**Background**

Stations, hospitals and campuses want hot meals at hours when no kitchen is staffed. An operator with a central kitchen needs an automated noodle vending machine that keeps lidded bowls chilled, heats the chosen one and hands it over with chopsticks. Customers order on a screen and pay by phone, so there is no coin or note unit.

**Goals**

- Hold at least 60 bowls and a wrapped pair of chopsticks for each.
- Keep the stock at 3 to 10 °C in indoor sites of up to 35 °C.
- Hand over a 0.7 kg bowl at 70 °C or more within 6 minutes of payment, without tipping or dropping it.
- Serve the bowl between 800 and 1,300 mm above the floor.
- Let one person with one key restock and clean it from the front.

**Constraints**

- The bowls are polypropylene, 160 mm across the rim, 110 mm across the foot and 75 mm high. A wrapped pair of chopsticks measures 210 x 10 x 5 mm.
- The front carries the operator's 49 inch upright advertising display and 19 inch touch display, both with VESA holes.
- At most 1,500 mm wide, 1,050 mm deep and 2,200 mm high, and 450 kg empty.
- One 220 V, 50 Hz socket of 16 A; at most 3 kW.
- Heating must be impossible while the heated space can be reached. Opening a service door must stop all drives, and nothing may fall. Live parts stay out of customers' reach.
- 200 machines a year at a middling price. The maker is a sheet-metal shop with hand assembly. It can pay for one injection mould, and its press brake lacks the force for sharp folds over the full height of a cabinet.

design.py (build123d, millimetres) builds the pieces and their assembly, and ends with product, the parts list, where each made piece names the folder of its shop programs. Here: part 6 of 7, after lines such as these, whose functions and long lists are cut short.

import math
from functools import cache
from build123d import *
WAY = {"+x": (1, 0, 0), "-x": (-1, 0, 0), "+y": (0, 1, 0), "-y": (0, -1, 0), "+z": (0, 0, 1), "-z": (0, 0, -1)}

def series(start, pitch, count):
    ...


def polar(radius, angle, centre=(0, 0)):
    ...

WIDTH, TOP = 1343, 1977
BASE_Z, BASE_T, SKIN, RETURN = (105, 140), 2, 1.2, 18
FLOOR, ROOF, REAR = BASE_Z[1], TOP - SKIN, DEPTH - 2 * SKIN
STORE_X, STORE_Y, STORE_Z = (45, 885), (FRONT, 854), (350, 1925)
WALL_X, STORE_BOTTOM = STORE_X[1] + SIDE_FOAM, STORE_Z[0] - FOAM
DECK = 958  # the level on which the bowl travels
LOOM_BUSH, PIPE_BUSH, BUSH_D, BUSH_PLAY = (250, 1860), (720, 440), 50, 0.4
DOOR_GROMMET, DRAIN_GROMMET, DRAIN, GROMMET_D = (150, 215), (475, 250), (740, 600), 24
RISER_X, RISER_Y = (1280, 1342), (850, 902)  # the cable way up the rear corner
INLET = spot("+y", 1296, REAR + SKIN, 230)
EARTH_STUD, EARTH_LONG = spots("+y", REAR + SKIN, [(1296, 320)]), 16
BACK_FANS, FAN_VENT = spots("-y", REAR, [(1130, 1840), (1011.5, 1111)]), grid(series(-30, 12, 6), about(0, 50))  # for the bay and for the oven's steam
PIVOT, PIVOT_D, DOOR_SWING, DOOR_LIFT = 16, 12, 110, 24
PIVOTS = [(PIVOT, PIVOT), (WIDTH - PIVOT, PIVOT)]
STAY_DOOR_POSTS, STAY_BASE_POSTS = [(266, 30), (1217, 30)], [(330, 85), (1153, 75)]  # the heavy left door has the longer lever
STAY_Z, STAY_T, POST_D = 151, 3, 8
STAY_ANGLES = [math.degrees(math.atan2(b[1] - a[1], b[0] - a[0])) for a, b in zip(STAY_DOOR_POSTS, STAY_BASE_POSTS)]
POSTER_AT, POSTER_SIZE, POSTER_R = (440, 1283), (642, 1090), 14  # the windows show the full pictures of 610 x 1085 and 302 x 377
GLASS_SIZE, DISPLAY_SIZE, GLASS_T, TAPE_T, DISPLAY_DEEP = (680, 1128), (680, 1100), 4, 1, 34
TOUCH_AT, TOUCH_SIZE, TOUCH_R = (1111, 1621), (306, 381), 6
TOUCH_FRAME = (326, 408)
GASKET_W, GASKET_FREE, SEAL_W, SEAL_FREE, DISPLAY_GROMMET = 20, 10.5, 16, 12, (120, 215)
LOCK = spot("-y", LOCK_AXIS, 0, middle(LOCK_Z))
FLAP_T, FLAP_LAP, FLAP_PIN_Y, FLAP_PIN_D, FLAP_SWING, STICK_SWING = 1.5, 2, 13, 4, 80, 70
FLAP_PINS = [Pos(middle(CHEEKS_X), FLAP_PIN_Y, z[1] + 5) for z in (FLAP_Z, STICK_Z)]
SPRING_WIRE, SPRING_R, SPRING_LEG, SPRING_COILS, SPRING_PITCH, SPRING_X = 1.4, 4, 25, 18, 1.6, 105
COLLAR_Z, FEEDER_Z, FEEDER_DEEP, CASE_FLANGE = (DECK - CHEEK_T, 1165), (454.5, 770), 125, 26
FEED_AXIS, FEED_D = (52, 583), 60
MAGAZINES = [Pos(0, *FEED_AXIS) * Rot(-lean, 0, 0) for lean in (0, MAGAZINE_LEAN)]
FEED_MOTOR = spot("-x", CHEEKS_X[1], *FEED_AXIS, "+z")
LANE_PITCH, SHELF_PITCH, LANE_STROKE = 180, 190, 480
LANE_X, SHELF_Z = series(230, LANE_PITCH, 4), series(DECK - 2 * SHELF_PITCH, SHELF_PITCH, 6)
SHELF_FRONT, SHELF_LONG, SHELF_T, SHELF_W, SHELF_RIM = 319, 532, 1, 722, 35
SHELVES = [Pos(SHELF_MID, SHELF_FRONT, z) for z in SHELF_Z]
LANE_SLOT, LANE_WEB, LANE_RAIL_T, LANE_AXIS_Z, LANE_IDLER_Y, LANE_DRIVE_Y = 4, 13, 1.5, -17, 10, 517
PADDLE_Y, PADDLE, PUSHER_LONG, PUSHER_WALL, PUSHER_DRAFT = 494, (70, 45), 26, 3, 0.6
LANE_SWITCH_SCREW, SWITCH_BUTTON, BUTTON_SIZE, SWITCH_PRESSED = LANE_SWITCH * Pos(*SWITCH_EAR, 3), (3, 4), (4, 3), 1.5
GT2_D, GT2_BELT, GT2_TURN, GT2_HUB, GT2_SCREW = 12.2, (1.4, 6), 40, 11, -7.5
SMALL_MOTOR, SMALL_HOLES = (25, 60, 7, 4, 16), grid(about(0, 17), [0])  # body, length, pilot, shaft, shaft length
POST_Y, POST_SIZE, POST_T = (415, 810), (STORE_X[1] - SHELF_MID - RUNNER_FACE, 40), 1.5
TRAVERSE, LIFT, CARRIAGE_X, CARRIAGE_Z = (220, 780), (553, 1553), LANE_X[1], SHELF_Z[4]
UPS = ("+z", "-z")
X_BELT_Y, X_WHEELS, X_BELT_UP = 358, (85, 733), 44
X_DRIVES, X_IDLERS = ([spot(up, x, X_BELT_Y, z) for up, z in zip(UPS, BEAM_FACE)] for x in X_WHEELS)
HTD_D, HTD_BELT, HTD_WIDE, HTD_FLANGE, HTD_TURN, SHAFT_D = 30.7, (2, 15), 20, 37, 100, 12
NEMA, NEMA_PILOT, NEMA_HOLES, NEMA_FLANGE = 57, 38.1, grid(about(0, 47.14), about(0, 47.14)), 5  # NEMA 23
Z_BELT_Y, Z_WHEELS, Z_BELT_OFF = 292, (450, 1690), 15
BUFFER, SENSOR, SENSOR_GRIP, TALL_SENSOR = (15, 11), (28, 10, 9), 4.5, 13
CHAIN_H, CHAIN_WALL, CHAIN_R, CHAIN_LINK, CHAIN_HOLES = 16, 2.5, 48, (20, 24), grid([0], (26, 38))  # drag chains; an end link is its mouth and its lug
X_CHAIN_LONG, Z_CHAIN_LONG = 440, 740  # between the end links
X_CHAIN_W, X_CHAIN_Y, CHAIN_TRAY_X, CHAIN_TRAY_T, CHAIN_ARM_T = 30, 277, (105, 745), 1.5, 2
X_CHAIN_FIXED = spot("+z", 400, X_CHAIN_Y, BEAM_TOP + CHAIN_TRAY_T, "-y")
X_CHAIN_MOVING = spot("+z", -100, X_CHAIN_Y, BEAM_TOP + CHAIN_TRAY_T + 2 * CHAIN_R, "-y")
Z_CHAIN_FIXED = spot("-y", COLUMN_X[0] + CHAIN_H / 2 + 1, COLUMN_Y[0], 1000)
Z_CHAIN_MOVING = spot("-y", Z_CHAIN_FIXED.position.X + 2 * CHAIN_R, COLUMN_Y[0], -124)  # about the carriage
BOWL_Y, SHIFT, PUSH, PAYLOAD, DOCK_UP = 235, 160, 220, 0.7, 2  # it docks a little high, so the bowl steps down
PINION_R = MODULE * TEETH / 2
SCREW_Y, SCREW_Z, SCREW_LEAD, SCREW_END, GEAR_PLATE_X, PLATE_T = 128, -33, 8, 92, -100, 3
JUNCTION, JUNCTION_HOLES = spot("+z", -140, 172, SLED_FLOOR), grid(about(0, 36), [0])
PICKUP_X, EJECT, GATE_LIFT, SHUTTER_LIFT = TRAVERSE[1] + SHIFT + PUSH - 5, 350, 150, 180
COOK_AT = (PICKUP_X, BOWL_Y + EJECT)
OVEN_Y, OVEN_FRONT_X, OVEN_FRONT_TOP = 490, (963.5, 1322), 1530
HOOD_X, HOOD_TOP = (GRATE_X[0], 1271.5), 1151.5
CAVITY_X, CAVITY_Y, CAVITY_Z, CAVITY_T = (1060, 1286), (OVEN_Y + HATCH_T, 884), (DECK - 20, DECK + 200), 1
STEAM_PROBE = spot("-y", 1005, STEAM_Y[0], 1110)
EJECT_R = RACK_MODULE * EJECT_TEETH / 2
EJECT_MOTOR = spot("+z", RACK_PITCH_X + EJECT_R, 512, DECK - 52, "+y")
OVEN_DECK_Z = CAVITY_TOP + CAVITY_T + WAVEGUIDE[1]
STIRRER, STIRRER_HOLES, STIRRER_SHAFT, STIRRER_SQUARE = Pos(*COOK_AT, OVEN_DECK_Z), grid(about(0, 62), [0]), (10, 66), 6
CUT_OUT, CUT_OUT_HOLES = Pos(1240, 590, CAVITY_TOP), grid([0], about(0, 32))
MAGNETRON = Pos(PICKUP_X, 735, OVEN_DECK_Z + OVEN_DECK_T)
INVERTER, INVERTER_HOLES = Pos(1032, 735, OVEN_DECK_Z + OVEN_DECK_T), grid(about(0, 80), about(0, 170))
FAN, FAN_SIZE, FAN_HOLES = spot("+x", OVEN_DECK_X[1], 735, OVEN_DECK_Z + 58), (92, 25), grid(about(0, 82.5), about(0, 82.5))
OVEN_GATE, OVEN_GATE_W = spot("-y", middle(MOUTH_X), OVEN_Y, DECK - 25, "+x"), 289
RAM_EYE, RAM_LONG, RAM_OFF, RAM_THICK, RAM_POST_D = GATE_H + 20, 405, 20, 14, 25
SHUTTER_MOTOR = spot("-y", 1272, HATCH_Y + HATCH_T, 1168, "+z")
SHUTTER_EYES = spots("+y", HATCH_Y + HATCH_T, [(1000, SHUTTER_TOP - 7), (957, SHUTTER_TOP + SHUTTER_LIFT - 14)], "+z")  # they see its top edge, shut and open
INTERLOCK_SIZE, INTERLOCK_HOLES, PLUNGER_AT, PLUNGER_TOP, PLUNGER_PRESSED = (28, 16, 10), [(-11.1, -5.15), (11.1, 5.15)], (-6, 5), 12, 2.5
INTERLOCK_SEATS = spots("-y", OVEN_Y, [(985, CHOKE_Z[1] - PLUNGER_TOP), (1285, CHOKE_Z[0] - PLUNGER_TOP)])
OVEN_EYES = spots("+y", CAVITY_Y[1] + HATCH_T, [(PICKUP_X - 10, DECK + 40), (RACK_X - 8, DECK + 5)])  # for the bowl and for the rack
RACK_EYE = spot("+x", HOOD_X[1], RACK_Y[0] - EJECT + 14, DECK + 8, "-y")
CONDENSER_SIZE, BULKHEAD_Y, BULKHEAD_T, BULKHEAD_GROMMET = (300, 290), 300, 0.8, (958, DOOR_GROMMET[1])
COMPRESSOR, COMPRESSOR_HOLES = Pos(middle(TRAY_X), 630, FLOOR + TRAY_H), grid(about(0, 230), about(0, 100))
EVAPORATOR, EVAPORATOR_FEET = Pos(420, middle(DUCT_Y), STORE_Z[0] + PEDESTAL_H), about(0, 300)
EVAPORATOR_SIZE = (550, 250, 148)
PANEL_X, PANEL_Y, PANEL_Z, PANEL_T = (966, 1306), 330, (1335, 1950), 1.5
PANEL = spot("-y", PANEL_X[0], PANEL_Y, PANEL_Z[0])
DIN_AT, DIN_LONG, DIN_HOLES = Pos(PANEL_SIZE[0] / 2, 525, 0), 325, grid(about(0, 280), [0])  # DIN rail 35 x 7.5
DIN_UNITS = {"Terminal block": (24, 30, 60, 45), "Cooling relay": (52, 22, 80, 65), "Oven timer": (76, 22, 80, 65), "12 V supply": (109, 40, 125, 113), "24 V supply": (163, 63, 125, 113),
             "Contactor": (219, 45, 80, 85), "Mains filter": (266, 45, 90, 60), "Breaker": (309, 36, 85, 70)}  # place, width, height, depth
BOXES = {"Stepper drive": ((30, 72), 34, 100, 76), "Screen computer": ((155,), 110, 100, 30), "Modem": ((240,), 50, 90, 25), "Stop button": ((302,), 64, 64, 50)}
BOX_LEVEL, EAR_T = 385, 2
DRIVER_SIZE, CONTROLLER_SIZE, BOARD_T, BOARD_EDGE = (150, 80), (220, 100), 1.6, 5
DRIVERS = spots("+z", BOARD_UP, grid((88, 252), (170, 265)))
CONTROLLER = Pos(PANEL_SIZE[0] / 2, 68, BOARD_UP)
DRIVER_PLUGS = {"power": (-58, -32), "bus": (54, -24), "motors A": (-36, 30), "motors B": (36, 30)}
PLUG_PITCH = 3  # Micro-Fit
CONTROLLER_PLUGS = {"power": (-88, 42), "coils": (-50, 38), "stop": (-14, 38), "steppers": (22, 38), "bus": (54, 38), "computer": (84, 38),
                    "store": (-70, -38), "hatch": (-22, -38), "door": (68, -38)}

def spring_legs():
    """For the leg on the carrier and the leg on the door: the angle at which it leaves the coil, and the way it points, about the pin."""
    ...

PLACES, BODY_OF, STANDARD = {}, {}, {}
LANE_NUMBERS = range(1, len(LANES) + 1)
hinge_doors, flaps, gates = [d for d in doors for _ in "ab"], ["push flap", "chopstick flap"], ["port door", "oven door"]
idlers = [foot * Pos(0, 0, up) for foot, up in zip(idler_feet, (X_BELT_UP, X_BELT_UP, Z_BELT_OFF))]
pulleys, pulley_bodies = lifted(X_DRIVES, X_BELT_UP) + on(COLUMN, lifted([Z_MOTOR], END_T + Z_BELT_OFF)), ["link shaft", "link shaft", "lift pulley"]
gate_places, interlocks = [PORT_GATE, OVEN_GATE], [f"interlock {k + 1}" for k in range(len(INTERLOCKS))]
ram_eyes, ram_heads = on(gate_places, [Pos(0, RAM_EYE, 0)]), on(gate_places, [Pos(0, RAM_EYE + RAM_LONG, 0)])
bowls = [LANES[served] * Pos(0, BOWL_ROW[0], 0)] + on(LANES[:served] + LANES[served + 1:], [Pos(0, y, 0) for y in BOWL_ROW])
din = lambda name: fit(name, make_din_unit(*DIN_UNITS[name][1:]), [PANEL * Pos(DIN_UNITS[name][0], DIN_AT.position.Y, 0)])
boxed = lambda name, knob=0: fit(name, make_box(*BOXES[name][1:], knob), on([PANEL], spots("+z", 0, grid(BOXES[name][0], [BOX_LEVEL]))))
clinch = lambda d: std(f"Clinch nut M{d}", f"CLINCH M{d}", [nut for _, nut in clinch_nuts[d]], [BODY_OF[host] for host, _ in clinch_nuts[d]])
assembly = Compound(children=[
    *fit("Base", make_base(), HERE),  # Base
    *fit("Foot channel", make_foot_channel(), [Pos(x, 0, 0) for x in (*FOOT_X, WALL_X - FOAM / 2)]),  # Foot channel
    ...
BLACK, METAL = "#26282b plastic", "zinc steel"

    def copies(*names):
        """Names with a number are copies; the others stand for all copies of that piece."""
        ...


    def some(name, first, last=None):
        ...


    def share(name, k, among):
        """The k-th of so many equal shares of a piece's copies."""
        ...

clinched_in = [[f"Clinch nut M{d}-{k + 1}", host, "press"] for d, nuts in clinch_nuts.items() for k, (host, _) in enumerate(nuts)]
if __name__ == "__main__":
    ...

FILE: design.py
    # Set screws bear on flats. They, the rail screws and all other screws that travel with the gantry are set with thread locker.

    # ============================================================ joints
    def hinge(name, carrier, place, axis=None, span=None, moves=None, **more):
        return dict(name=name, type="hinge", on=carrier, moves=moves or name, at=list(place.position), axis=WAY[axis] if axis else [round(v) for v in place.z_axis.direction],
                    **({"range": span} if span else {}), **more)

    def slide(name, carrier, moves, copy, axis, span, **more):
        piece, _, number = copy.rpartition("-")
        return dict(name=name, type="slide", on=carrier, moves=moves, at=list(PLACES[piece][int(number) - 1].position), axis=WAY[axis], range=span, **more)

    at = lambda name, k=1: PLACES[name][k - 1]
    pick = bowls[0].position.Y - BOWL_Y
    picked, docked = {"bowl": pick}, {"traverse": TRAVERSE[1] - CARRIAGE_X, "lift": DECK + DOCK_UP - CARRIAGE_Z, "port door": GATE_LIFT}
    # The carriage goes anywhere once the bowl has left its lane; it shifts sideways only once the port's actuator signals that it is open.
    joints = [
        hinge("lock", "right door", LOCK, span=(0, 90), holds_by=["Lock housing-1", "Lock handle-1"]),
        hinge("right door", "frame", Pos(*PIVOTS[1], FLOOR), "+z", (0, DOOR_SWING), after={"lock": 90}),
        hinge("left door", "frame", Pos(*PIVOTS[0], FLOOR), "-z", (0, DOOR_SWING), after={"lock": 90, "right door": 60}),
        hinge("left stay", "left door", at("Long stay")), hinge("right stay", "right door", at("Stay")),
        hinge("push flap", "right door", FLAP_PINS[0], "+x", (0, FLAP_SWING), after={"shutter": SHUTTER_LIFT}),
        hinge("chopstick flap", "right door", FLAP_PINS[1], "+x", (0, STICK_SWING)),
        hinge("chopstick roller", "right door", FEED_MOTOR),
        slide("traverse", "frame", "column", "Traverse block-1", "+x", [x - CARRIAGE_X for x in TRAVERSE], after=picked),
        hinge("link shaft", "frame", X_DRIVES[0], "+z"), hinge("lower idler", "frame", idlers[0], "+z"), hinge("upper idler", "frame", idlers[1], "+z"),
        slide("lift", "column", "carriage", "Lift block-1", "+z", [z - CARRIAGE_Z for z in LIFT], after=picked),
        hinge("lift pulley", "column", pulleys[2], "+x"), hinge("lift idler", "column", idlers[2], "+x"),
        slide("side shift", "carriage", "moving base", "Shift block-1", "+x", (0, SHIFT), after=picked | docked),
        hinge("shift screw", "moving base", at("Lead screw"), "+x"), hinge("shift pinion", "moving base", at("Shift motor"), "+x"),
        hinge("carriage belt", "moving base", at("Drive roller"), "+x", moves="drive roller"), hinge("tail roller", "moving base", at("Tail roller"), "+x"),
        slide("side pusher", "moving base", "pusher arm", "Pusher block-1", "+x", (0, PUSH), after=picked),
        hinge("pusher pulley", "moving base", at("Pusher pulley"), "+y"), hinge("pusher idler", "moving base", at("Pusher idler"), "+y"),
        slide("port door", "frame", "port door", "Door actuator rod-1", "+z", (0, GATE_LIFT)),
        slide("oven door", "frame", "oven door", "Door actuator rod-2", "+z", (0, GATE_LIFT)),
        slide("ejector", "frame", "ejector", "Ejector pinion-1", "-y", (0, EJECT), after={"oven door": GATE_LIFT}), hinge("ejector pinion", "frame", EJECT_MOTOR),
        hinge("stirrer", "frame", STIRRER),
        slide("shutter", "frame", "shutter", "Shutter rack-1", "+z", (0, SHUTTER_LIFT)), hinge("shutter pinion", "frame", SHUTTER_MOTOR),
        *[slide(name, "frame", name, f"Interlock plunger-{k + 1}", "+z", (0, PLUNGER_PRESSED)) for k, name in enumerate(interlocks)],
        slide("bowl", "pusher arm", "bowl", "Bowl-1", "-y", (0, pick), loose=True),
        slide("stock", "frame", "stock", "Bowl-2", "+z", (0, PADDLE[1] + 5), loose=True),
    ]
    followers = [dict(joint=name, between=[f"Interlock plunger-{k + 1}", pressed_by], toward=1)
                 for k, (name, pressed_by) in enumerate(zip(interlocks, ("Striker-1", "Striker-1", "Outer choke-1")))]
    for k in LANE_NUMBERS:
        joints += [slide(f"lane {k}", "frame", f"pusher {k}", f"Lane pulley-{k}", "-y", (0, LANE_STROKE), after=picked | {"stock": PADDLE[1] + 5}),
                   hinge(f"lane pulley {k}", "frame", at("Lane pulley", k), "+x"), hinge(f"lane idler {k}", "frame", at("Lane idler", k), "+x"),
                   slide(f"lane switch {k}", "frame", f"lane switch {k}", f"Lane switch button-{k}", "-y", (0, SWITCH_PRESSED))]
        followers.append(dict(joint=f"lane switch {k}", between=[f"Lane switch button-{k}", f"Pusher-{k}"], toward=1))

    def belt_drive(axis, carried, belt, turn, idler, pulley):
        """A slide that is clamped to a toothed belt; idler and pulley are (joint, copy), and turn is the travel of one revolution."""
        return [dict(follows=pulley[0], drive=axis, ratio=360 / turn, between=[carried, pulley[1]], belt=belt), dict(follows=idler[0], drive=pulley[0], between=[idler[1], pulley[1]], belt=belt)]

    couples = [
        *belt_drive("traverse", "Belt clamp-1", "Traverse belt-1", HTD_TURN, ("lower idler", "Idler wheel-1"), ("link shaft", "Gantry pulley-1")),
        dict(follows="upper idler", drive="link shaft", between=["Idler wheel-2", "Gantry pulley-2"], belt="Traverse belt-2"),
        *belt_drive("lift", "Belt clamp-3", "Lift belt-1", HTD_TURN, ("lift idler", "Idler wheel-3"), ("lift pulley", "Gantry pulley-3")),
        *belt_drive("side pusher", "Pusher clamp-1", "Pusher belt-1", GT2_TURN, ("pusher idler", "Pusher idler-1"), ("pusher pulley", "Pusher pulley-1")),
        dict(follows="shift screw", drive="side shift", ratio=360 / SCREW_LEAD, between=["Lead screw-1", "Lead nut-1"], unit=True),
        dict(follows="shift pinion", drive="shift screw", ratio=-1, between=["Pinion-2", "Pinion-1"]),
        dict(follows="tail roller", drive="carriage belt", between=["Tail roller-1", "Drive roller-1"], belt="Carriage belt-1"),
        dict(follows="ejector pinion", drive="ejector", ratio=math.degrees(1 / EJECT_R), between=["Ejector pinion-1", "Ejector-1"]),
        dict(follows="shutter pinion", drive="shutter", ratio=math.degrees(1 / PINION_R), between=["Pinion-3", "Shutter rack-1"]),
        *[c for k in LANE_NUMBERS for c in belt_drive(f"lane {k}", f"Pusher-{k}", f"Lane belt-{k}", GT2_TURN, (f"lane idler {k}", f"Lane idler-{k}"), (f"lane pulley {k}", f"Lane pulley-{k}"))],
    ]

    def drive(joint, motor, k, rated, peak, speed, part="shaft", **more):
        return dict(joint=joint, by=[f"{motor}-{k}", f"{motor} {part}-{k}"], rated=rated, peak=peak, speed=speed, **more)

    drives = [
        drive("traverse", "Traverse motor", 1, 100, 125, 250),  # 2 N m on a pitch radius of 15.9
        drive("lift", "Lift motor", 1, 190, 300, 250, brake=True),  # 3 N m after the gearbox
        drive("side shift", "Shift motor", 1, 80, 160, 40),  # 0.3 N m on a lead of 8, at 40 %
        drive("carriage belt", "Carriage motor", 1, 0.5, 1, 340),  # 60 mm/s
        drive("side pusher", "Pusher motor", 1, 22, 45, 65),  # 0.14 N m on a pitch radius of 6.4
        drive("port door", "Door actuator", 1, 50, 100, 70, "rod"), drive("oven door", "Door actuator", 2, 50, 100, 70, "rod"),
        drive("ejector", "Worm motor", 1, 30, 72, 70), drive("chopstick roller", "Worm motor", 3, 0.5, 1, 120), drive("stirrer", "Stirrer motor", 1, 0.2, 0.25, 180),
        drive("shutter", "Worm motor", 2, 30, 48, 60),  # its bridge's current limit is set to this peak; it turns back at the light barrier
        *[drive(f"lane {k}", "Lane motor", k, 30, 60, 50) for k in LANE_NUMBERS],  # 0.2 N m on a pitch radius of 6.4
    ]
    stay_ways = [(*polar(1, a), 0) for a in STAY_ANGLES]
    loops = [dict(between=[stay, "frame"], type="slot", at=[*post, STAY_Z], axis=[0, 0, 1], along=way) for stay, post, way in zip(("left stay", "right stay"), STAY_BASE_POSTS, stay_ways)]
    stops = [dict(joint=joint, at=value, between=pair) for joint, value, pair in [
        ("left door", DOOR_SWING, ["Long stay-1", "Stay post-1"]), ("right door", DOOR_SWING, ["Stay-1", "Stay post-2"]),
        ("left door", 0, ["Door gasket-1", "Right liner-1"]), ("right door", 0, ["Right door-1", "Cold door-1"]),
        ("push flap", 0, ["Push flap-1", "Right door-1"]), ("push flap", FLAP_SWING, ["Flap carrier-1", "Flap stop-1"]),
        ("chopstick flap", 0, ["Chopstick flap-1", "Right door-1"]), ("chopstick flap", STICK_SWING, ["Flap carrier-2", "Flap stop-3"])]]
    leg_tips = [Pos(*polar(SPRING_LEG, points, polar(SPRING_R, leaves)), z) for (leaves, points), z in zip(spring_legs(), (SPRING_COILS * SPRING_PITCH, 0))]
    springs = [{"copy": f"Flap spring-{k + 1}", "from": ["right door", list((place * leg_tips[1]).position)], "to": [flaps[k], list((place * leg_tips[0]).position)]}
               for k, place in enumerate(PLACES["Flap spring"])]

    # ============================================================ order of assembly
    def put(way, travel, *names, **more):
        return [{"put": copies(*names), "from": WAY[way], "travel": travel, **more}]

    def first(*names):
        return [{"put": copies(*names)}]

    def axial(travel, *names, sign=1):
        """Each copy comes along its own z, as screws and nuts do."""
        ways = {}
        for copy in copies(*names):
            piece, _, number = copy.rpartition("-")
            ways.setdefault(tuple(round(sign * v, 3) + 0 for v in at(piece, int(number)).z_axis.direction), []).append(copy)
        return [{"put": group, "from": way, "travel": travel} for way, group in ways.items()]

    def screw(*names, travel=32):
        return axial(travel, *names)

    def led(path, *names):
        return [{"put": copies(*names), "path": path}]

    def rail(axis, way, aside, k=0, among=1):
        """The blocks are slid aside for the screws that lie under them."""
        blocks, screws = share(f"{axis} block", k, among), share(f"{axis} rail screw", k, among)
        return put(way, 40, *share(f"{axis} rail", k, among), *blocks) + [{**step, "aside": dict(zip(blocks, aside))} for step in screw(*screws)]

    def clip(*names):
        """An E-clip comes from behind its mouth."""
        return [{"put": [c], "from": [-round(v) for v in at(c.rpartition("-")[0], int(c.rpartition("-")[2])).x_axis.direction], "travel": 12} for c in copies(*names)]

    def laid(how, *names):
        return [{"put": copies(*names), "in_place": how}]

    def unit(name, way, travel, *steps, **more):
        """Builds a group on the bench and brings it in."""
        move = {"path": way} if isinstance(way, list) else {"from": WAY[way], "travel": travel}
        return [{"group": name, "steps": [s for step in steps for s in step]}, {"put": ["@" + name], **move, **more}]

    def with_nuts(host):
        """Self-clinching nuts are pressed in while the piece is still loose."""
        return first(host) + axial(8, *[nut for nut, held_in, _ in clinched_in if held_in in copies(host)])

    def nutted(way, travel, *hosts):
        return [step for host in copies(*hosts) for step in unit(host + " with its nuts", way, travel, with_nuts(host))]

    def sensors(*numbers):
        names = [copies("Gantry sensor", "Proximity sensor", "Photo sensor", "Temperature sensor")[k - 1] for k in numbers]
        return axial(15, *names) + screw(*[f"Sensor screw-{k}" for k in numbers])

    def mount(name, k, way, among):
        return unit(f"{name} {k + 1}", way, 60, first(f"{name}-{k + 1}"), axial(8, *share(f"{name} nut", k, among)))

    def idler(k):
        rings, way = [(f"Idler bearing outer-{2 * k + n}", f"Idler bearing inner-{2 * k + n}") for n in (1, 2)], ("+z", "-z", "-x")[k]
        return (axial(30, copies("Traverse spacer", "Lift spacer")[k]) + unit(f"idler {k + 1}", way, 30, first(f"Idler wheel-{k + 1}"), put(way, 25, *rings[0]), put(way, 25, *rings[1]))
                + axial(15, f"Idler shim-{k + 1}") + axial(90, copies("Traverse idler bolt", "Lift idler bolt")[k]) + axial(20, f"Idler washer-{k + 1}") + screw(f"Idler nut-{k + 1}"))

    def beam_steps(k):
        up, n = UPS[k], k + 1
        return [first(("Lower beam", "Upper beam")[k]), rail("Traverse", up, [(10, 0, 0)], k, 2),
                unit(f"housing {n}", up, 30, first(f"Bearing housing-{n}"), put(up, 15, f"Shaft bearing outer-{n}", f"Shaft bearing inner-{n}")), screw(*share("Housing screw", k, 2)),
                screw(*share("Buffer", k, 3)), idler(k)]

    def shelf(k):
        part = lambda *names: [c for name in names for c in share(name, k, len(SHELVES))]
        return unit(f"shelf {k + 1}", "-y", 900, first(*part("Shelf")), put("+z", 50, *part("Divider")), put("-z", 50, *part("Lane rail")), put("+y", 50, *part("Pusher")),
                    put("+x", 25, *part("Lane motor", "Lane motor shaft")), screw(*part("Lane motor screw")),
                    put("-x", 25, *part("Lane pulley", "Lane idler spacer")), put("-x", 25, *part("Lane idler")),
                    screw(*part("Lane idler screw", "Lane set screw")), screw(*part("Lane idler nut")), laid("wound", *part("Lane belt")),
                    put("-z", 40, *part("Shelf plug")), put("+z", 20, *part("Lane switch", "Lane switch button")), screw(*part("Shelf plug screw", "Lane switch screw"))) + screw(*part("Shelf screw"))

    def flap(k, plate):
        n = k + 1
        return (screw(*share("Flap stop", k, 2)) + screw(*share("Flap stop nut", k, 2)) + unit(flaps[k], "-y", 40, first(plate), put("+y", 20, f"Flap carrier-{n}"))
                + put("+z", 40, f"Flap spring-{n}") + put("-x", 310, f"Flap pin-{n}") + clip(*share("Flap clip", k, 2)))

    def magazine(k):
        part = lambda name: share(name, k, len(MAGAZINES))
        behind = lambda travel: [[round(travel * v, 3) + 0 for v in MAGAZINES[k].y_axis.direction]]
        return (unit(f"magazine {k + 1}", "-y", 220, with_nuts(*part("Magazine back")), axial(15, *part("Wiper stud"), sign=-1), led(behind(-30), *part("Magazine")),
                     led(behind(15), *part("Wiper")), led(behind(15), *part("Wiper bar")), screw(*part("Wiper nut"), travel=15))
                + screw(*part("Magazine screw")) + axial(20, *part("Magazine lid")))

    def ram(k, way):
        return put(way, 30, f"Door actuator-{k}", f"Door actuator rod-{k}") + screw(f"Actuator screw-{k}", f"Rod screw-{k}")

    def hang(k, name, *steps):
        return (unit(name, [[0, 0, DOOR_LIFT], [0, -300, 0]], 0, *steps) + unit(f"top hinge {k}", "+z", 40, first(f"Top hinge-{k}"), axial(35, f"Hinge pin-{k + 2}"))
                + screw(*share("Hinge screw", k - 1, 2)) + clip(f"Stay clip-{k + 2}"))

    def hook(name, k):
        return put("+z", 10, name) + clip(f"Stay clip-{k}")

    def studded(name, way, travel, *studs):
        return unit(f"{name} with its studs", way, travel, first(name), axial(15, *studs, sign=-1))

    def through_hatch(up, aside, *names):
        """Into the oven, through the openings of the hatch and of the oven's front."""
        return led([move for move in ([0, 0, up], [aside, 0, 0], [0, -CAVITY_Y[1], 0]) if any(move)], *names)

    def door_frame(k, name):
        return [first(name), put("+y", 60, *share("Hinge block", k, 2)), put("+z", 30, f"Stay pivot-{k + 1}"), put("+y", 60, *share("Screen post", k, 2))]

    order = [step for steps in [
        first("Base"),
        *[unit(f"channel {k + 1}", "-z", 50, first(f"Foot channel-{k + 1}"), put("+z", 40, *share("Weld nut", k, 2))) for k in (0, 1)], put("-z", 50, "Foot channel-3"),
        *[unit(f"bottom hinge {k}", "-z", 50, first(f"Bottom hinge-{k}"), axial(35, f"Hinge pin-{k}")) for k in (1, 2)],
        put("+z", 30, "Stay post"), put("+z", 50, "Partition"), put("+y", 30, "Back"), put("-x", 30, "Store floor"),
        put("+x", 40, "Bulkhead"), put("+z", 40, "Bay shelf"), put("+x", 40, "Panel angle-1", "Keeper", "Actuator post-1"), put("-x", 40, "Side-1"), put("+x", 40, "Side-2"), put("-x", 40, "Panel angle-2"),
        unit("liner", "+z", 1700, first("Floor liner"), put("+x", 30, "Right liner"), put("+y", 30, "Back liner"),
             put("-x", 30, "Left liner"), *[mount("Pedestal", k, "+z", 5) for k in range(5)], put("+z", 40, "Air duct", *some("Post", 2, 4)), nutted("+z", 40, "Post-1"),
             nutted("+x", 30, *some("Runner", 1, 6)), nutted("-x", 30, *some("Runner", 7, 12)), put("+z", 40, "Roof liner"), *[mount("Hanger", k, "-z", 2) for k in (0, 1)]),
        put("+z", 40, "Roof"), put("+z", 20, "Hinge packer"),
        put("+x", 60, "Port lining"), put("+x", 60, "Port jamb"),  # through the partition, once the powder is cured
        laid("poured", "Insulation"), led([[120, 0, 0], [0, 250, 0]], "Wall bush-2"), axial(60, "Wall bush-1", "Drain bush", *some("Grommet", 2, 4)),
        *[unit(f"foot {k}", "-z", 40, first(f"Foot-{k}"), put("+z", 45, f"Foot lock nut-{k}")) for k in (1, 2, 3, 4)],
        put("+y", 35, "Mains inlet"), screw("Inlet screw", "Earth stud"), screw("Earth nut-1"), axial(20, "Earth washer"), screw("Earth nut-2"),
        axial(40, "Door switch", *some("Oven fan", 2, 3)), screw("Door switch screw", *some("Fan screw", 5, 12)), screw("Fan nut"), sensors(19),
        put("-y", 800, "Evaporator"), screw("Evaporator screw", travel=200),
        unit("condensing unit", "-y", 850, first("Cooling tray"), axial(10, "Compressor nut"), put("+z", 30, "Condenser", "Compressor", "Filter-drier", "Water pan"),
             screw("Condenser screw", "Compressor screw", "Drier screw")),
        screw("Tray screw"), put("+y", 20, "Service cover", "Oven cover"), screw("Cover screw"),
        *[shelf(k) for k in range(len(SHELVES))], put("-y", 900, "Bowl"),
        unit("gantry", "-y", 420, *beam_steps(0), sensors(1, 2), put("+z", 30, "Column foot"), axial(10, *share("Traverse block washer", 0, 2)), screw(*share("Traverse block screw", 0, 2)),
             unit("column", "-x", 30, first("Column"), rail("Lift", "+x", [(0, 0, -53), (0, 0, 42)]), sensors(3, 4)), screw(*share("Column screw", 0, 2)),
             put("+z", 30, "Link shaft"), put("+z", 1420, "Pulley spacer-1"), put("+z", 1400, "Gantry pulley-1"), screw("Pulley set screw-1"),
             put("+z", 110, "Gantry pulley-2"), screw("Pulley set screw-2"), put("+z", 90, "Pulley spacer-2"),
             unit("upper beam", "+z", 110, *beam_steps(1), put("-z", 30, "Column head"), axial(10, *share("Traverse block washer", 1, 2)), screw(*share("Traverse block screw", 1, 2)),
                  *[mount("Beam bracket", k, "+z", 2) for k in (0, 1)], axial(10, *share("Beam washer", 1, 2)), screw(*share("Beam screw", 1, 2))), screw(*share("Column screw", 1, 2)),
             nutted("+z", 30, "Chain tray"), screw("Chain tray screw"), nutted("-y", 100, "Chain arm"), screw("Chain arm screw"),
             put("+z", 25, "Coupling"), screw("Coupling set screw-1"), put("+z", 80, "Motor bracket"), screw("Motor bracket screw"),
             put("+z", 30, "Traverse motor", "Traverse motor shaft"), screw(*some("Stepper screw", 1, 4), "Coupling set screw-2"),
             laid("wound", "Traverse belt"), axial(12, *some("Belt clamp", 1, 2), sign=-1), screw(*some("Belt clamp screw", 1, 8), *some("Buffer", 5, 6)),
             put("+x", 40, "Lift motor", "Lift motor shaft"), screw(*some("Stepper screw", 5, 8)), put("-x", 30, "Gantry pulley-3"), screw("Pulley set screw-3"), idler(2),
             unit("fixed base", "+x", 30, first("Fixed base"), put("-z", 140, "Gusset")), screw("Lift block screw"), laid("wound", "Lift belt"), axial(12, "Belt clamp-3", sign=-1), screw(*some("Belt clamp screw", 9, 12)),
             axial(20, "Traverse chain end", "Lift chain end"), screw("Chain screw"), rail("Shift", "+z", [(30, 0, 0)] * 2), sensors(5, 6, 9),
             unit("moving base", "+z", 36, with_nuts("Moving base"), put("+z", 30, "Gear plate", "Pusher plate", "Motor cheek"), put("+x", 30, "Belt bed"), put("+x", 15, "Screw bush"),
                  rail("Pusher", "+z", [(20, 0, 0)]), sensors(7, 8), put("+y", 30, "Pusher idler"), screw("Pusher idler screw"), screw("Pusher idler nut"),
                  unit("pusher arm", [[30, 0, 0], [0, 25, 0], [0, 0, 80]], 0, first("Pusher arm"), put("-y", 20, "Pusher clamp"), screw("Pusher clamp screw")),
                  screw("Pusher arm screw"),
                  put("+x", 22, "Shift motor", "Shift motor shaft"), screw(*some("Carriage motor screw", 1, 2))),
             screw("Shift block screw"), put("+x", 220, "Lead screw", "Lead nut"), screw("Lead nut screw"),
             led([[-15.5, 0, 0], [0, 2 * PINION_R, 0], [0, 0, 110]], "Pinion-1"), screw("Pinion set screw-1"), led([[-14, 0, 0], [0, 0, 110]], "Pinion-2"), screw("Pinion set screw-2"),
             put("-x", 60, "Junction box"), screw("Junction screw"), led([[-32, 0, 0], [0, 0, 90]], "Carriage motor", "Carriage motor shaft"), screw(*some("Carriage motor screw", 5, 6)),
             led([[0, 16.5, 0], [-60, 0, 0]], "Pusher motor", "Pusher motor shaft"), screw(*some("Carriage motor screw", 3, 4)), put("-y", 25, "Pusher pulley"),
             screw("Pusher set screw"),
             laid("wound", "Pusher belt"), unit("drive roller", "+x", 20, first("Drive roller"), put("+x", 25, "Roller bush")), screw("Roller set screw"),
             put("+x", 25, "Stub axle"), put("+x", 30, "Tail axle"), screw("Axle screw-3"), put("+x", 135, "Tail roller"), laid("wound", "Carriage belt"),
             put("+x", 40, "Side deck"), screw("Side deck screw", *some("Axle screw", 1, 2))),
        axial(10, *share("Beam washer", 0, 2), "Hanger washer"), screw(*share("Beam screw", 0, 2), "Hanger screw", travel=100),
        put("+x", 20, "Port gasket"), unit("port door", "+x", 40, first("Port door"), put("+x", 30, "Actuator post-3"), put("+x", 30, "Port door foam"), put("+x", 35, "Port door cover")),
        put("+x", 30, *some("Gate guide", 1, 2)), screw(*some("Guide screw", 1, 6), travel=90), ram(1, "+x"),
        unit("heating module", "-y", 900, with_nuts("Oven front"),
             unit("trough", "+y", 60, first("Oven trough"), put("+z", 40, "Floor bearer", "Pinion sleeve"), put("+z", 40, "Oven rack guide"), put("-z", 20, "Oven spout"), put("+z", 30, "Oven wall")),
             studded("Oven roof", "+z", 30, *share("Oven stud", 1, 2)), nutted("+y", 30, "Oven back"), nutted("-x", 30, "Steam duct"), put("+z", 30, "Oven mast"),
             studded("Waveguide", "+z", 30, *share("Oven stud", 0, 2)), nutted("+z", 30, "Oven deck"), put("-y", 30, "Actuator post-2", "Hatch base"), nutted("-y", 30, "Hatch front"),
             through_hatch(-130, 0, "Waveguide cover"), put("+z", 80, "Stirrer motor", "Stirrer motor shaft", "Cavity cut-out"), screw("Oven stud nut"),
             through_hatch(-100, 0, "Stirrer vane"), through_hatch(-100, 0, "Vane washer"), through_hatch(-100, 0, "Vane screw"), through_hatch(5, 0, "Glass floor"),
             put("+z", 50, "Magnetron", "Inverter"), put("+x", 30, "Oven fan-1"), screw("Oven deck screw", *some("Fan screw", 1, 4)), put("+z", 110, "Magnetron shroud"), screw("Shroud screw"),
             sensors(11, 12, 20), *[put("-y", 30, f"Interlock switch-{k}", f"Interlock plunger-{k}") for k in (1, 2, 3)], put("-y", 30, *some("Gate guide", 3, 4)),
             screw("Interlock pair screw", "Interlock screw"), led([[0, 0, 25], [0, -40, 0]], "Switch guard"), screw(*some("Guide screw", 7, 12)),
             unit("ejector drive", "-z", 40, with_nuts("Ejector bracket"), put("-z", 30, "Worm motor-1", "Worm motor shaft-1"), screw(*some("Worm motor screw", 1, 4))),
             screw("Ejector bracket screw"), unit("grate", "+z", 480, first("Grate"), nutted("+z", 30, "Hatch rack guide"), sensors(13)), screw("Grate screw"),
             through_hatch(0, 0, "Ejector"), through_hatch(70, -100, "Ejector pinion"), screw("Stem set screw"),
             unit("oven door", "+z", 330, first("Oven door"), put("-y", 40, "Inner choke"), put("-y", 40, "Outer choke"), put("+z", 20, "Striker"), put("-y", 30, "Actuator post-4")),
             ram(2, "-y"), nutted("+z", 440, "Hood"), screw("Hood screw"), sensors(10, 14, 15), put("+y", 30, "Worm motor-2", "Worm motor shaft-2"), screw(*some("Worm motor screw", 5, 8)),
             unit("shutter", "-y", 30, with_nuts("Shutter"), put("-y", 20, "Shutter rack"), screw("Rack screw")), put("+x", 30, "Shutter guide-1"), put("-x", 30, "Shutter guide-2"),
             screw(*some("Guide screw", 13, 18)), put("-y", 25, "Pinion-3"), screw("Pinion set screw-3")),
        screw("Hatch screw"), put("-y", 430, "Drip pan"),
        unit("electrical plate", "-y", 400, first("Electrical plate"), put("+y", 15, "Standoff"), put("-y", 30, "DIN rail", *BOXES), screw("DIN rail screw", "Unit screw"),
             *[put("+x", DIN_LONG, name) for name in DIN_UNITS], put("-y", 30, "Driver board", "Controller board"), screw("Board screw")),
        screw("Plate screw"), put("-y", 20, "Door seal", "Top door seal"),
        hang(1, "left door", *door_frame(0, "Left door"), put("+y", 60, "Stile"), axial(20, *some("Hinge bush", 1, 2)), hook("Long stay", 1), put("+y", 60, "Glass tape"), put("+y", 60, "Glass"),
             put("+y", 60, "Display"), put("+y", 20, "Display bar"), screw("Display screw", *some("Screen screw", 1, 4)),
             unit("cold door", "+y", 30, first("Cold door"), put("+y", 30, "Door liner"), laid("poured", "Door insulation"), put("+y", 60, "Door gasket", "Grommet-1")), screw("Cold door screw")),
        hang(2, "right door", *door_frame(1, "Right door"), put("+y", 60, "Tapped strip", "Latch stile"), unit("filter", "+y", 60, first("Vent filter"), put("-y", 10, "Filter magnet")),
             axial(20, *some("Hinge bush", 3, 4)), hook("Stay", 2), put("+y", 60, "Touch tape"), put("+y", 60, "Touchscreen"), put("+y", 20, "Touch bar"), screw("Touch screw", *some("Screen screw", 5, 8)),
             put("-y", 90, "Lock housing", "Lock handle"), screw("Lock nut"), put("+y", 20, "Lock cam"), screw("Cam nut"),
             unit("collar", "+y", 60, with_nuts("Flap collar"), flap(0, "Push flap"), sensors(17, 18)),
             unit("feeder", "+y", 60, with_nuts("Feeder case"), put("-y", 130, "Chopstick chute"), magazine(1), magazine(0), put("+x", 30, "Worm motor-3", "Worm motor shaft-3"),
                  screw(*some("Worm motor screw", 9, 10)), screw(*some("Worm motor screw", 11, 12)), put("-x", 310, "Feed roller"), screw("Feed set screw"), flap(1, "Chopstick flap"), sensors(16)),
             screw("Case screw")),
    ] for step in steps]

    # ============================================================ cables
    # Rails
    #   220 V 16 A: inlet > breaker with main switch > filter > terminal block, which feeds both supplies, the cooling relay and the contactor through a fuse each.
    #     Cooling relay > compressor and condenser fan (2.2 A), evaporator fans (0.2 A).
    #     10 A fuse > contactor > oven timer > primary interlock > cavity cut-out > inverter (7 A) > magnetron, and > stirrer motor. The timer ends any heating after 5 minutes.
    #     The monitor interlock lies across the line behind the primary: should that stick with the door open, it blows the fuse.
    #     Earth: inlet > earth stud > terminal block > oven deck; the cords of the cooling unit have earth cores. Only 12 and 24 V reach the doors and the gantry.
    #   24 V 10 A: 24 V supply > controller > ribbon > the logic of the driver boards, which so keep their counts.
    #     Through the contactor > stepper drives and the bridges of the driver boards. Both steppers and two gear motors run at once, 8 A at most.
    #     Stop chain, on the controller's plug "stop": the stop button and both door switches in series feed the contactor's coil and the lift brake, and through the
    #     secondary interlock the coil of the oven timer. Each of them so cuts drives and oven and lets the brake fall in, whatever the controller does; it reads both points.
    #   12 V 10 A: 12 V supply > display (6 A), touchscreen (1.7 A), computer and modem (1.1 A). The computer feeds each screen by HDMI.
    #   5 V 0.5 A: a converter on each board > its logic and the Hall encoders of its motors.
    # Loads; each cable but the twin cores of the switches is sheathed and holds all the cores of its load, both ways: 1.5 mm2 for 16 A, 1 for the oven, 0.75 for the other mains loads
    #   Traverse motor and encoder: stepper drive 1, 5 A, traverse cable. Lift motor and encoder: stepper drive 2, 5 A, lift cable; its brake: controller, plug "coils", same cable.
    #   Side shift, carriage belt, side pusher and their encoders: driver board 1, plug A, carriage loom and junction box. A trimmer limits each bridge, to 2 A at most.
    #   Chopstick roller: driver board 1, plug A, right door loom. Port door and oven door with encoders and end signals, ejector, shutter: driver board 1, plug B, a lead each.
    #   Lanes 1 to 24, their encoders and home switches: driver boards 2 to 4, one plug and loom a shelf.
    #   End, bowl and temperature sensors: controller, plugs "store", "hatch" and "door". The three fans, contactor, both relays, inverter's start: controller, plug "coils".
    def cable(d, finish, *runs):
        """Each run is a body and the corners along which the cable is clipped to it; between two runs it hangs in a free loop."""
        through = []
        for body, *corners in runs:
            points = [Vector(c) for c in corners]
            legs = [b - a for a, b in zip(points, points[1:])]
            for k, leg in enumerate(legs):
                ends = [k == 0, k == len(legs) - 1]
                bend = min(3.3 * d, leg.length / (1.02 if any(ends) else 2.04))
                way = leg.normalized()
                through += [[body, [round(v, 1) for v in p], [round(v, 3) for v in way]] for p in (points[k] + way * bend * (not ends[0]), points[k + 1] - way * bend * (not ends[1]))]
        return {"d": d, "finish": finish, "through": through}

    def fixed(d, finish, *corners):
        return cable(d, finish, ["frame", *corners])

    def twin(*corners):
        """The two cores of a switch, side by side, each to its own row of a plug."""
        return [fixed(1.6, finish, *[Vector(c) + Vector(0.6, 0.6, PLUG_PITCH / 2) * side for c in corners]) for finish, side in ((SIGNAL, -1), (RED, 1))]

    def carried(body, *corners):
        """A run that is given about the column or the carriage."""
        return [body, *[(CARRIAGE_X + x, y, z + (body != "column") * CARRIAGE_Z) for x, y, z in corners]]

    def plug(board, place, out=36):
        """From a plug on a board out toward the door."""
        x, y, z = (PANEL * board * Pos(*place, BOARD_T)).position
        return [(x, y, z), (x, y - out, z)]

    def terminal(name, side, off=0, out=30):
        """From the top (1) or bottom (-1) of a unit on the electrical plate outward."""
        (u, _, high, deep), level = (DIN_UNITS[name], DIN_AT.position.Y) if name in DIN_UNITS else ((BOXES[name][0][0], *BOXES[name][1:]), BOX_LEVEL)
        x, y, z = (PANEL * Pos(u + off, level + side * high / 2, min(deep - 10, 24))).position
        return [(x, y, z), (x, y, z + side * out)]

    def link(d, finish, start, end, level):
        """Joins two terminals along a level above or below them."""
        return fixed(d, finish, start[0], (*start[0][:2], level), (*end[0][:2], level), end[0])

    def into_store(start, column, row):
        """Up the left of the electrical plate and through one of twelve places in the loom bush."""
        x, y, z = WALL_X + 27 + 8 * row, LOOM_BUSH[0] + 9 * (column - 1.5), LOOM_BUSH[1] - 9 * (row - 1)
        (x0, _, z0), clear = start[0], 1500  # above the port door's actuator
        return [start[0], (x0, y, z0), *([(x0, y, clear)] if z0 < clear else []), (x, y, max(z0, clear)), (x, y, z)], y, z

    MAINS, MOTOR, SIGNAL, RED, EARTH, COPPER = "black rubber", "#55595d plastic", "#2b5fa8 plastic", "#c0281e plastic", "#5aa63a plastic", "copper"
    UNDER, OVER, LOW, CHASE_Y, SIDE_X = 1785, 1940, PANEL_Z[0] - 15, 452, WIDTH - 11
    # Slack, with unclipped legs: the left door's cables lie in a bight under the store, the right door's hang from a high clip, the side shift's stands in a bow
    BIGHT_Y, HANG_CLIP, HANG_Y, SHIFT_BOW, BOW_LEAN = 320, (1240, 85, 1600), 140, 140, 20
    driver, control = (lambda k, name: plug(DRIVERS[k], DRIVER_PLUGS[name])), (lambda name: plug(CONTROLLER, CONTROLLER_PLUGS[name]))
    stop_pins = [plug(CONTROLLER * Pos(x, 0, 0), CONTROLLER_PLUGS["stop"]) for x in series(-1.5 * PLUG_PITCH, PLUG_PITCH, 4)]
    stepper = lambda k: [(PANEL_X[0] + BOXES["Stepper drive"][0][k], PANEL_Y - 50, PANEL_Z[0] + BOX_LEVEL - 50)]
    behind = lambda start, x, y, z=LOW: [*start, (start[1][0], start[1][1], z), (x, start[1][1], z), (x, y, z)]  # under the plate into the bay
    riser = lambda k: (RISER_X[1] - 12 - 11 * (k % 4), RISER_Y[0] + 12 + 13 * (k // 4))
    inlet, breaker = INLET * Pos(0, 0, -26), terminal("Breaker", 1)[0]
    cables = [
        fixed(9, MAINS, inlet.position, (inlet.position.X, 830, 230), (inlet.position.X, 830, 600), (*riser(0), 760), (*riser(0), 1963), (breaker[0], 420, 1963), (*breaker[:2], 1963), breaker),
        fixed(3, EARTH, (1302, 876.8, 240), (1302, 862, 240), (1296, 862, 320), (1296, REAR + SKIN - EARTH_LONG, 320)),
        fixed(3, EARTH, (1296, REAR - 12, 322.5), (1296, REAR - 12, 600), (*riser(6), 760), (*riser(6), 1968), (990, 420, 1968), (990, 306, 1968), terminal("Terminal block", 1, -8)[0]),
        link(9, MAINS, terminal("Breaker", -1, 12), terminal("Mains filter", -1, -16), UNDER - 2),
        link(9, MAINS, terminal("Mains filter", 1), terminal("Terminal block", 1, 8), OVER + 22),
        *[link(d, MAINS, terminal("Terminal block", 1, -10), terminal(name, 1, 6), OVER + 3 * k + 3) for k, (name, d) in enumerate((("Cooling relay", 6), ("12 V supply", 6), ("24 V supply", 6), ("Contactor", 7)))],
        link(7, MAINS, terminal("Contactor", 1, -10), terminal("Oven timer", 1), OVER),
        link(7, MOTOR, terminal("24 V supply", -1, -5), terminal("Contactor", -1, -12), UNDER - 11),
        *[link(5, MOTOR, terminal("Contactor", -1, -5), terminal("Stepper drive", 1, 42 * k + 8), UNDER + 3) for k in (0, 1)],
        *[link(4, MOTOR, terminal("12 V supply", -1, 10), terminal(name, 1, 20), UNDER - 2) for name in ("Screen computer", "Modem")],
        link(3, SIGNAL, terminal("Screen computer", -1, 45), terminal("Modem", -1, -20), 1655),
    ]
    for start, end, d, finish in [(terminal("24 V supply", -1, -20), control("power"), 4, MOTOR), *[(terminal("Contactor", -1, 5), driver(k, "power"), 4, MOTOR) for k in range(4)],
                                  *[(terminal(name, -1), control("coils"), 3, SIGNAL) for name in ("Cooling relay", "Oven timer", "Contactor")]]:
        x, y, z = start[0]
        cables.append(fixed(d, finish, start[0], (x, y, UNDER), (x, 240, UNDER), (x, 240, end[0][2]), (end[0][0], 240, end[0][2]), end[0]))

    def down_the_plate(start, end):
        (x, y, _), (plug_x, _, plug_z) = start[0], end[0]
        return [start[0], (x, y, 1652), (x, 275, 1652), (x, 275, plug_z), (plug_x, 275, plug_z), end[0]]

    cables += twin(*down_the_plate(terminal("Stop button", -1, 24), stop_pins[0]))
    cables += [fixed(3, SIGNAL, *down_the_plate(terminal(name, -1, off), control(socket))) for name, off, socket in [
        ("Screen computer", 30, "computer"), ("Stepper drive", 10, "steppers"), ("Stepper drive", 52, "steppers"), ("Stepper drive", 32, "coils")]]
    bus = [control("bus")] + [driver(k, "bus") for k in (2, 3, 1, 0)]
    cables += [fixed(1.5, "#b9bcc0 plastic", *a, *b[::-1]) for a, b in zip(bus, bus[1:])]  # ribbon

    # ---- into the cold store: a loom and a plug for each shelf, a lead for each lane
    for k, z in enumerate(SHELF_Z):
        way, y, level = into_store(driver(1 + k // 2, ("motors A", "motors B")[k % 2]), 2 + k % 2, k // 2)
        x, socket = STORE_X[0] + 12 + 12 * k, at("Shelf plug", k + 1) * Pos(0, 0, 26)
        px, py, pz = socket.position
        cables.append(fixed(7, MOTOR, *way, (840 - 10 * (k % 2), y, level), (840 - 10 * (k % 2), CHASE_Y + 8 * (k % 2), level), (x, CHASE_Y + 8 * (k % 2), level),
                            (x, CHASE_Y + 8 * (k % 2), pz), (px, CHASE_Y + 8 * (k % 2), pz), (px, py, pz)))
        for n, lane_x in enumerate(LANE_X):
            tail, my = lane_x + LANE_WEB + LANE_RAIL_T + SMALL_MOTOR[1], SHELF_FRONT + LANE_DRIVE_Y
            cables.append(fixed(3, MOTOR, (px + 8, py, pz - 4), (px + 8, py + 25, pz - 4), (px + 8, py + 90, z - 37), (px + 8, 800 - 4 * n, z - 37), (tail + 12, 800 - 4 * n, z - 37),
                                (tail + 12, my, pz), (tail, my, pz)))
            sx, sy, _ = at("Lane switch", k * len(LANE_X) + n + 1).position
            cables += twin((px + 8, py, pz + 4), (px + 8, py + 25, pz + 4), (px + 8, py + 90, z - 37), (px + 8, 780 - 4 * n, z - 37), (sx, 780 - 4 * n, z - 37),
                           (sx, sy, z - 37), (sx, sy, z - 4))

    (fixed_x, _, tray_z), (moving_x, _, arm_z) = (end.position + Vector(0, 0, CHAIN_H / 2) for end in (X_CHAIN_FIXED, X_CHAIN_MOVING))
    (down_x, chain_y, down_z), (up_x, _, up_z) = (end.position - Vector(0, CHAIN_H / 2, 0) for end in (Z_CHAIN_FIXED, Z_CHAIN_MOVING))
    bow_x, bow_z = 210, (down_z + CARRIAGE_Z + up_z + math.pi * CHAIN_R - Z_CHAIN_LONG) / 2  # where the chains begin to bend
    cables += [cable(CHAIN_H, BLACK, ["frame", (fixed_x, X_CHAIN_Y, tray_z), (bow_x, X_CHAIN_Y, tray_z)], carried("column", (moving_x - 5, X_CHAIN_Y, arm_z), (moving_x, X_CHAIN_Y, arm_z))),
               cable(CHAIN_H, BLACK, carried("column", (down_x, chain_y, down_z), (down_x, chain_y, bow_z)), carried("carriage", (up_x, chain_y, up_z - 5), (up_x, chain_y, up_z)))]

    def trailing(way, side, *on_column):
        """From the loom bush through the traverse chain to the column."""
        (*corners, (_, by, bz)), y = way, X_CHAIN_Y + side
        return (["frame", *corners, way[-1], (STORE_X[1] - 40, by, bz), (STORE_X[1] - 40, y, tray_z), (bow_x, y, tray_z)],
                carried("column", (moving_x - 5, y, arm_z), (-20, y, arm_z), (-20, chain_y, arm_z), *on_column))

    def to_carriage(way, side, *on_carriage):
        """On down the column and through the lift chain."""
        return (*trailing(way, side, (-20, chain_y, 1770), (down_x, chain_y, 1770), (down_x, chain_y, bow_z)),
                carried("carriage", (up_x, chain_y, up_z - 5), (up_x, chain_y, -76), (-134, chain_y, -76), *on_carriage))

    def from_stepper(k, column, row):
        x, y, z = stepper(k)[0]
        return [(x, y, z), *into_store([(x, y, z - 30)], column, row)[0]]

    way, store = from_stepper(0, 1, 2), into_store(control("store"), 0, 1)[0]
    cables += [fixed(7, MAINS, *way, (STORE_X[1] - 25, *way[-1][1:]), (STORE_X[1] - 25, 300, 1908), (X_WHEELS[0], 300, 1908), (X_WHEELS[0], X_BELT_Y - 23, 1908)),
               cable(7, MAINS, *trailing(from_stepper(1, 1, 1), -8, (-20, chain_y, Z_WHEELS[1]), (-20, Z_BELT_Y - NEMA / 2, Z_WHEELS[1]))),
               cable(6, MOTOR, *to_carriage(into_store(driver(0, "motors A"), 0, 2)[0], 0, (-134, chain_y, 60), (-134, chain_y - BOW_LEAN, SHIFT_BOW)),
                     carried("moving base", (-132, 161 - BOW_LEAN, SHIFT_BOW), (-132, 161, 50), (-132, 161, JUNCTION.position.Z + 22)))]
    cables += [cable(2.5, finish, carried("moving base", *corners)) for finish, *corners in [
        (MOTOR, (-127, 178, -42), (-70, 178, -42), (-70, 164.4, -42)), (MOTOR, (-127, 183, -36), (-115, 183, -36), (-115, 183, -24.6)), (MOTOR, (-150, 175, -26), (-150, 175, -16)),
        (SIGNAL, (-132, 157, -37), (-132, 142, -37), (-132, 142, 62), (-132, 112, 62), (-132, 112, 50)),
        (SIGNAL, (-132, 157, -33), (-132, 146, -33), (-132, 146, 66), (-110, 112, 66), (72, 112, 66), (72, 112, 50))]]
    cables += [cable(2.5, SIGNAL, *to_carriage(store, 7, (-134, chain_y, z), (corners[0][0], chain_y, z), *[(x, y, z) for x, y in corners]))
               for z, corners in [(-58.5, [(-115, 225), (-92, 225), (-92, 235)]), (-58.5, [(-115, 225), (62, 225), (62, 235)]), (55, [(-113, 278)])]]
    cables += [cable(2.5, SIGNAL, *trailing(store, 10, (-20, chain_y, 1645), (-110, chain_y, 1645), *corners)) for corners in [
        [(-110, 264, 1645), (-128, 264, 1645), (-128, 264, 1623)],
        [(-110, 281, 1645), (-130, 281, 1645), (-130, 281, 1615), (-134.5, 281, 1580), (-134.5, 264, 1580), (-134.5, 264, 545), (-130, 264, 518)]]]
    way, y, z = into_store(control("store"), 0, 0)
    chase = [*way, (820, y, z), (820, CHASE_Y - 8, z + 6)]
    cables.append(fixed(2.5, SIGNAL, *chase, (141, CHASE_Y - 8, z + 6), (141, CHASE_Y - 8, 1730), (141, POST_Y[0] + 5, 1730)))
    cables += [fixed(2.5, SIGNAL, *chase, (126, CHASE_Y - 8, z + 6), (126, CHASE_Y - 8, low), (x, CHASE_Y - 8, low), (x, end, low))
               for x, end, low in [(146, 339, 397), (703, 339, 397), (170, EVAPORATOR.position.Y - EVAPORATOR_SIZE[1] / 2, 500)]]

    # ---- hatch and oven
    motors, hatch, coils = driver(0, "motors B"), control("hatch"), control("coils")
    oven_x, port_z, oven_z, left_x = OVEN_GATE.position.X, *(head.position.Z - 29 for head in ram_heads), WALL_X + 16
    (ix, iy, iz), (_, _, low_z), (cx, cy, cz) = (place.position for place in (*INTERLOCK_SEATS, CUT_OUT))
    timer, inverter_top, eye_y = terminal("Oven timer", -1, 6)[0], INVERTER.position.Z + 62, OVEN_EYES[0].position.Y + SENSOR[2] / 2
    cables += [
        fixed(5, MOTOR, *motors, (motors[1][0], motors[1][1], 1490), (990, 225, port_z), (WALL_X + RAM_OFF + 12, 225, port_z)),
        fixed(5, MOTOR, *behind(motors, oven_x + 20, 425), (oven_x + 20, 425, oven_z), (oven_x + 20, OVEN_Y - RAM_OFF - 12, oven_z)),
        fixed(4, MOTOR, *behind(motors, SIDE_X, 620), (SIDE_X, 620, 893), (EJECT_MOTOR.position.X, 620, 893), (EJECT_MOTOR.position.X, 585, 893)),
        fixed(4, MOTOR, *behind(motors, 1272, 86.5), (1272, 86.5, 1241)),
        *[fixed(2.5, SIGNAL, *behind(hatch, x, y), *tail) for x, y, *tail in [
            (1000, 78, (1000, 78, SHUTTER_EYES[0].position.Z + 16)), (980, 78, (957, 78, LOW), (957, 78, SHUTTER_EYES[1].position.Z - 12)),
            (PICKUP_X - 8, BOWL_Y, (PICKUP_X - 8, BOWL_Y, HOOD_TOP + SENSOR[2])), (1276, 168, (1276, 168, RACK_EYE.position.Z + 5)),
            *[(1305, 840, (eye.position.X - 8, 840, LOW), (eye.position.X - 8, eye_y, LOW), (eye.position.X - 8, eye_y, eye.position.Z + 5)) for eye in OVEN_EYES],
            (955, 765, (955, 765, STEAM_PROBE.position.Z), (STEAM_PROBE.position.X - 12, 765, STEAM_PROBE.position.Z))]],
        fixed(4, MOTOR, *behind(coils, 1305, 700, LOW + 6), (1262, 700, LOW + 6), (1262, 700, FAN.position.Z + 46)),
        fixed(4, MOTOR, *behind(coils, 978, 892, LOW + 6), (978, 892, BACK_FANS[0].position.Z), (BACK_FANS[0].position.X - 46, 892, BACK_FANS[0].position.Z)),
        fixed(4, MOTOR, *behind(coils, 978, 892, LOW + 6), (978, 892, BACK_FANS[1].position.Z + 46)),
        fixed(3, EARTH, *terminal("Terminal block", -1, out=35), (990, 232, 1795), (990, 232, LOW + 6), (972, 232, LOW + 6), (972, 650, LOW + 6), (992, 650, LOW + 6),
              at("Oven deck screw", 5).position + Vector(0, 0, 2.2)),
        fixed(3, SIGNAL, *behind(coils, 982, 690, LOW + 6), (1010, 690, LOW + 6), (1010, 690, inverter_top)),
        *twin(*behind(stop_pins[3], SIDE_X, iy - 5), (SIDE_X, iy - 5, low_z - 4), (1299, iy - 5, low_z - 4)),
        fixed(7, MAINS, timer, (timer[0], timer[1], 1790), (timer[0], 226, 1790), (timer[0], 226, LOW - 20), (timer[0], 360, LOW - 20), (left_x, 360, LOW - 20), (left_x, iy - 15, LOW - 20),
              (left_x, iy - 15, 1015), (ix + 10, iy - 15, 1015), (ix + 10, iy - 15, iz - 8)),
        fixed(3, RED, (ix + 10, iy - 5, iz - 8), (ix + 10, iy - 5, 1050), (ix - 10, iy - 15, 1050), (ix - 10, iy - 15, iz - 8)),  # one core in a second sleeve, from the primary to the monitor
        fixed(7, MAINS, (ix - 14, iy - 5, iz), (left_x, iy - 5, iz), (left_x, 535, iz), (left_x, 535, 1200), (cx, 535, 1200), (cx, cy - 6, 1200), (cx, cy - 6, cz + 14)),
        fixed(7, MAINS, (cx, cy + 6, cz + 14), (cx, cy + 6, 1300), (1050, cy + 6, 1300), (1050, 700, 1300), (1050, 700, inverter_top)),
        fixed(5.5, MAINS, (1030, 680, inverter_top), (1030, 680, 1290), (1030, COOK_AT[1], 1290), (*COOK_AT, 1290), (*COOK_AT, OVEN_DECK_Z + 20)),
        fixed(5, RED, (1067, 700, INVERTER.position.Z + 45), (1090, 700, INVERTER.position.Z + 45), (1090, 725, MAGNETRON.position.Z + 88), (PICKUP_X - 31, 725, MAGNETRON.position.Z + 88)),
    ]

    # ---- down the rear corner to the doors and the cooling unit
    def downstairs(start, k, front=240, level=UNDER):
        (x, y, z), (rx, ry) = start[0], riser(k)
        head = [start[0], (x, front, z)] if y > PANEL_Y - 12 else [start[0], (x, y, level), (x, front, level)]
        return [*head, (x, front, LOW - 8), (SIDE_X - 8, front, LOW - 8), (rx, ry, LOW - 8), (rx, ry, 810)]

    def floor_way(side, up, end=DOOR_GROMMET[0]):
        """Along the partition and through the bulkhead, so far off the middle of the grommets."""
        x, z = BULKHEAD_GROMMET[0] + side, BULKHEAD_GROMMET[1] + up
        return [(1290, 825, 700), (x, 825, 700), (x, 825, z), (x, end + side, z)]

    def to_display(d, start, level, k, side, up, x):
        way, (gx, gz) = floor_way(side, up), DISPLAY_GROMMET
        return cable(d, MAINS, ["frame", *downstairs(start, k, 200, level), *way, (500, *way[-1][1:])],
                     ["left door", (gx + side, BIGHT_Y, gz + up), (gx + side, 18, gz + up), (x, 18, 500), (x, 18, POSTER_AT[1] - DISPLAY_SIZE[1] / 2)])

    def screen_lead(off):
        x, y, z = terminal("Screen computer", -1, off)[0]
        return [(x, y, z), (x, y, 1648), (x, 190, 1648)]

    left_switch, right_switch = floor_way(4, 5), floor_way(7, 0, 200)
    cables += [
        fixed(7, MAINS, *downstairs(terminal("Cooling relay", -1, 6), 1), (1290, 800, 600), (1290, 720, 480), (1290, 720, 232), (COMPRESSOR.position.X + 62, 720, 232)),
        fixed(6, MAINS, (1160, 720, 262), (1160, 720, 400), (1160, 470, 400), (1160, 470, 307), (1160, 405, 307)),
        fixed(6, MAINS, *downstairs(terminal("Cooling relay", -1, -6), 2), (1250, 800, 560), (1000, 730, 450), (760, 730, 450), (760, 690, 450), (695, 690, 450)),
        *twin(*downstairs(stop_pins[2], 3), *right_switch, (*right_switch[-1][:2], 720), (right_switch[-1][0], FEEDER_DEEP + 42, 720)),
        *twin(*downstairs(stop_pins[1], 3), *left_switch, (900, *left_switch[-1][1:]), (900, 120, 250), (900, 93, 250)),
        to_display(8, terminal("12 V supply", -1, -10), UNDER, 5, 0, -4, 120), to_display(6, terminal("Screen computer", -1, -45), 1648, 4, -3, 4, 140),
    ]
    hinge_loop = lambda start, y: ["frame", *start, (start[-1][0], y, HANG_CLIP[2]), (start[-1][0], *HANG_CLIP[1:]), HANG_CLIP]
    on_door_edge, touch_foot, (feed_y, feed_z) = [(1290, HANG_Y, 1385), (1290, 20, 1385)], TOUCH_AT[1] - TOUCH_FRAME[1] / 2, FEED_AXIS
    twelve = terminal("12 V supply", -1, 0)[0]
